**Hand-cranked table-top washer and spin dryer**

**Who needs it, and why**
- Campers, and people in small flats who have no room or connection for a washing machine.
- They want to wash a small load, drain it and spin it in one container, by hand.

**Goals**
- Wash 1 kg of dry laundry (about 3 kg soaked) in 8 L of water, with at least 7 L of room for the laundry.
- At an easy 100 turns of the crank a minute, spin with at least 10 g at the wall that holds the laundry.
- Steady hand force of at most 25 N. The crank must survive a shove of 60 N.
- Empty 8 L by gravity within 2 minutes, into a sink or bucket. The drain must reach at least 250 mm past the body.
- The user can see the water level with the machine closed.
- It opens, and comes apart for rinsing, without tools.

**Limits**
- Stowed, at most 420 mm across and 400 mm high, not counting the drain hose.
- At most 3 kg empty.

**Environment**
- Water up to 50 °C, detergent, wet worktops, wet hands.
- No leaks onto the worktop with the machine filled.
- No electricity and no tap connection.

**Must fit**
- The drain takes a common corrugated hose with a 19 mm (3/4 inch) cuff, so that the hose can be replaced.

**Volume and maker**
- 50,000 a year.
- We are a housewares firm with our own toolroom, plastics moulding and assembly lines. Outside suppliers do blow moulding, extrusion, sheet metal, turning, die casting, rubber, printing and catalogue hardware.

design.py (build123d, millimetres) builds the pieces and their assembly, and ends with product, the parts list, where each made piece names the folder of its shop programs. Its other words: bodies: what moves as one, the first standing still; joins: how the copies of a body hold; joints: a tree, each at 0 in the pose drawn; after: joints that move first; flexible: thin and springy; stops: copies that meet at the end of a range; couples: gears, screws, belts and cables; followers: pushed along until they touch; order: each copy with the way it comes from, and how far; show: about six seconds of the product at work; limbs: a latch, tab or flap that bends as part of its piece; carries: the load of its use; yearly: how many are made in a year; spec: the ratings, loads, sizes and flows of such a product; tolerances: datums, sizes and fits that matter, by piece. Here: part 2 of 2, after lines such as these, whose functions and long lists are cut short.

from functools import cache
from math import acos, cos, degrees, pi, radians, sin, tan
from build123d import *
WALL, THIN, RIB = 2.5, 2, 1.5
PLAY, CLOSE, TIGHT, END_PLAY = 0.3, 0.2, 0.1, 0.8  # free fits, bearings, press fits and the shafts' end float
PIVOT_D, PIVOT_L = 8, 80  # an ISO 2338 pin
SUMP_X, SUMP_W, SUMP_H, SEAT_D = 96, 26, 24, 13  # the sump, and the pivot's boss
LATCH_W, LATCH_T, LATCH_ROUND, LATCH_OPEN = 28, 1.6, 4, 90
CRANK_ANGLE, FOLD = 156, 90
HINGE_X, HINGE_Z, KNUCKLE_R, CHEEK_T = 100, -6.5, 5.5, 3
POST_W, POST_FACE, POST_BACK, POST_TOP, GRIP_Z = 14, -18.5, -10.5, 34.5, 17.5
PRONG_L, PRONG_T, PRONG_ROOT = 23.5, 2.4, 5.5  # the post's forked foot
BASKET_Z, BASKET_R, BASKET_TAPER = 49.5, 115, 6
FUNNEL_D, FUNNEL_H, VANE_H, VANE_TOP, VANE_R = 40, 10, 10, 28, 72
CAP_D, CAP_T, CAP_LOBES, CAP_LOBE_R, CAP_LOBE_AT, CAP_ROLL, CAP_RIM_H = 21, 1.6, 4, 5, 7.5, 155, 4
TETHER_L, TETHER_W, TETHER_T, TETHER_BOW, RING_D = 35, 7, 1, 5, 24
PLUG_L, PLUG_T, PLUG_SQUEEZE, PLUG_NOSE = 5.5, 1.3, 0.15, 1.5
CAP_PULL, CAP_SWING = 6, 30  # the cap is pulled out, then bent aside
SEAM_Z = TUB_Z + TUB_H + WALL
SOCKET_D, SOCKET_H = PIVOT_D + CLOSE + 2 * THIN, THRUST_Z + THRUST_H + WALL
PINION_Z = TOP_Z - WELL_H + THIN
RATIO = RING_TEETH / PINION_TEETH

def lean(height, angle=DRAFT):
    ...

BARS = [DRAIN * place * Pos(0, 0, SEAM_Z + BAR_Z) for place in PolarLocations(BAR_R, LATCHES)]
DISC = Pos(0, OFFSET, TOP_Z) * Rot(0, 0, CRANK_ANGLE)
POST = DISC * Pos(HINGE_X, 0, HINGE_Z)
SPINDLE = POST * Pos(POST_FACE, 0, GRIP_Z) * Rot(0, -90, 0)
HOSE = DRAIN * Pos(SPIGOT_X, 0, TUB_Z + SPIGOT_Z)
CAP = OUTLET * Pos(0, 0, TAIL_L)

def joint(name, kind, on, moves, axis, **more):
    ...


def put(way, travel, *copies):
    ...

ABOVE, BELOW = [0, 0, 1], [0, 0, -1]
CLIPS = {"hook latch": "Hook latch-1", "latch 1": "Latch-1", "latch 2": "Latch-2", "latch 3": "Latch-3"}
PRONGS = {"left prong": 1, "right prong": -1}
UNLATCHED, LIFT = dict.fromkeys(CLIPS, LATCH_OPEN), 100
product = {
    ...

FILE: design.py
    "joints": [
        *[joint(name, "hinge", "frame", name, bar.y_axis, range=[0, LATCH_OPEN], holds_by=[CLIPS[name], "Lid-1"]) for name, bar in zip(CLIPS, BARS)],
        joint("lid", "slide", "frame", "lid", Pos(0, 0, SEAM_Z).z_axis, range=[0, LIFT], comes_out=True, holds_by="hand", after=UNLATCHED),
        joint("crank", "hinge", "lid", "disc", DISC.z_axis, after={"fold": FOLD}),
        joint("fold", "hinge", "disc", "post", POST.y_axis, range=[0, FOLD], holds_by=["Crank post-1", "Crank disc-1"]),
        joint("grip", "hinge", "post", "grip", SPINDLE.z_axis),
        joint("pinion", "hinge", "lid", "pinion", Pos(0, 0, PINION_Z).z_axis),
        joint("basket", "hinge", "frame", "basket", Pos(0, 0, BASKET_Z).z_axis, lifts_off=True),
        joint("cap", "slide", "frame", "cap", CAP.z_axis, range=[0, CAP_PULL], holds_by=["Hose cap-1", "Hose outlet-1"]),
    ],

    "stops": [
        {"joint": "fold", "at": 0, "between": ["Grip-1", "Crank disc-1"]},
        {"joint": "fold", "at": FOLD, "between": ["Crank post-1", "Crank disc-1"]},
        {"joint": "lid", "at": 0, "between": ["Lid-1", "Rim band-1"]},
        *[{"joint": name, "at": LATCH_OPEN, "between": [copy, "Rim band-1"]} for name, copy in CLIPS.items()],
    ],
    "couples": [
        {"follows": "pinion", "drive": "crank", "ratio": RATIO, "between": ["Pinion-1", "Crank disc-1"]},
        {"follows": "basket", "drive": "pinion", "ratio": 1, "between": ["Basket-1", "Drive plate-1"]},
    ],
    "limbs": [
        {"name": "tether", "of": "Hose cap-1", "box": [[-RING_D, -RING_D, 1 - TETHER_L], [RING_D, RING_D, 2 * CAP_T]],
         "at": (CAP * Pos(RING_D / 2 - 0.7, 0, 1 - TETHER_L)).position, "axis": CAP.y_axis.direction, "range": [0, CAP_SWING], "after": {"cap": CAP_PULL}},
        *[{"name": name, "of": "Crank post-1", "box": [[-KNUCKLE_R, min(0, way * POST_W), -PRONG_L - 1], [KNUCKLE_R, max(0, way * POST_W), -PRONG_ROOT - THIN]],
           "at": (POST * Pos(0, way * (POST_W - PRONG_T) / 2, -PRONG_ROOT - THIN)).position, "axis": POST.x_axis.direction * -way, "range": [0, 3.5]} for name, way in PRONGS.items()],
    ],
    "followers": [{"joint": name, "between": [name, "Crank disc-1"], "toward": -1} for name in PRONGS],
    "order": [
        {"put": ["Tub-1"]},
        put(ABOVE, 300, "Pivot pin-1"),
        put(HOSE.x_axis.direction, 60, "Hose clamp-1"),
        put(BELOW, 40, "Base-1"),
        put(BELOW, 30, "Screw-3", "Screw-4", "Screw-5", "Screw-6"),
        put(BELOW, 15, "Foot-1", "Foot-2", "Foot-3", "Foot-4"),
        put(HOSE.x_axis.direction, 70, "Hose-1"),
        *[put(CAP.z_axis.direction, 50, copy) for copy in ("Hose outlet-1", "Hose cap-1")],
        put(ABOVE, 20, "Rim band-1"),
        {"group": "basket", "steps": [{"put": ["Pivot bush-1"]}, put(ABOVE, 60, "Basket-1")]},
        put(ABOVE, 260, "@basket"),
        {"group": "crank", "steps": [
            {"put": ["Crank disc-1"]},
            put(ABOVE, 40, "Crank post-1"),
            put(POST.y_axis.direction, 80, "Hinge pin-1"),
            *[put(SPINDLE.z_axis.direction, 200, copy) for copy in ("Grip-1", "Washer-2", "Screw-2")]]},
        {"group": "lid", "steps": [
            {"put": ["Lid-1"]},
            put(ABOVE, 80, "Crank bush-1", "Pinion bush-1"),
            put(ABOVE, 90, "Pinion-1"),
            put(ABOVE, 70, "@crank"),
            *[put(BELOW, 70, copy) for copy in ("Axle washer-1", "Axle screw-1", "Drive plate-1", "Washer-1", "Screw-1")]]},
        put(ABOVE, LIFT, "@lid"),
        *[put(bar.x_axis.direction, 20, copy) for copy, bar in zip(CLIPS.values(), BARS)],
    ],
    "show": [
        {"move": {"fold": FOLD}, "seconds": 0.6},
        {"move": {"crank": 150}, "seconds": 0.7},
        {"move": {"crank": 0}, "seconds": 0.7},
        {"move": {"cap": CAP_PULL}, "seconds": 0.2},
        {"move": {"tether": CAP_SWING}, "seconds": 0.3},
        {"move": {"crank": 720}, "seconds": 2.4, "steady": True},
        {"move": {"fold": 0, **UNLATCHED}, "seconds": 0.6},
        {"move": {"lid": LIFT}, "seconds": 0.8},
    ],
    # The pivot pin stays tight in the tub, and the pivot bush in the basket, at both ends of these bands
    "tolerances": {
        "Tub": {"features": [{"at": [(PIVOT_D - TIGHT) / 2, 0, -SUMP_H / 2], "size": [-TIGHT, 0]}]},
        "Pivot bush": {"features": [{"at": [SOCKET_D / 2 - lean(FUNNEL_H), 0, FUNNEL_H], "size": [0, TIGHT]}]},
        "Basket": {"features": [{"at": [(SOCKET_D - TIGHT) / 2 - lean(FUNNEL_H), 0, 2 * FUNNEL_H], "size": [-TIGHT, 0]}]},
    },
    "carries": [{"on": ["Basket-1"], "newtons": 30}],  # a kilogram of laundry, soaked
    "spec": {
        "work": [{"drive": "crank", "by": "hand", "out": "basket", "travel": 360 * RATIO, "newtons": 500}],
        "loads": [{"joint": "crank", "newtons": 60}],
        "flows": [{"of": "water", "bar": 0.03, "in": (HOSE * Pos(-SUMP_W / 2, 0, 0)).position, "out": (CAP * Pos(0, 0, -2 * PLUG_L)).position,
                   "open": {"cap": CAP_PULL, "tether": CAP_SWING}, "bore": 13}],
    },
}
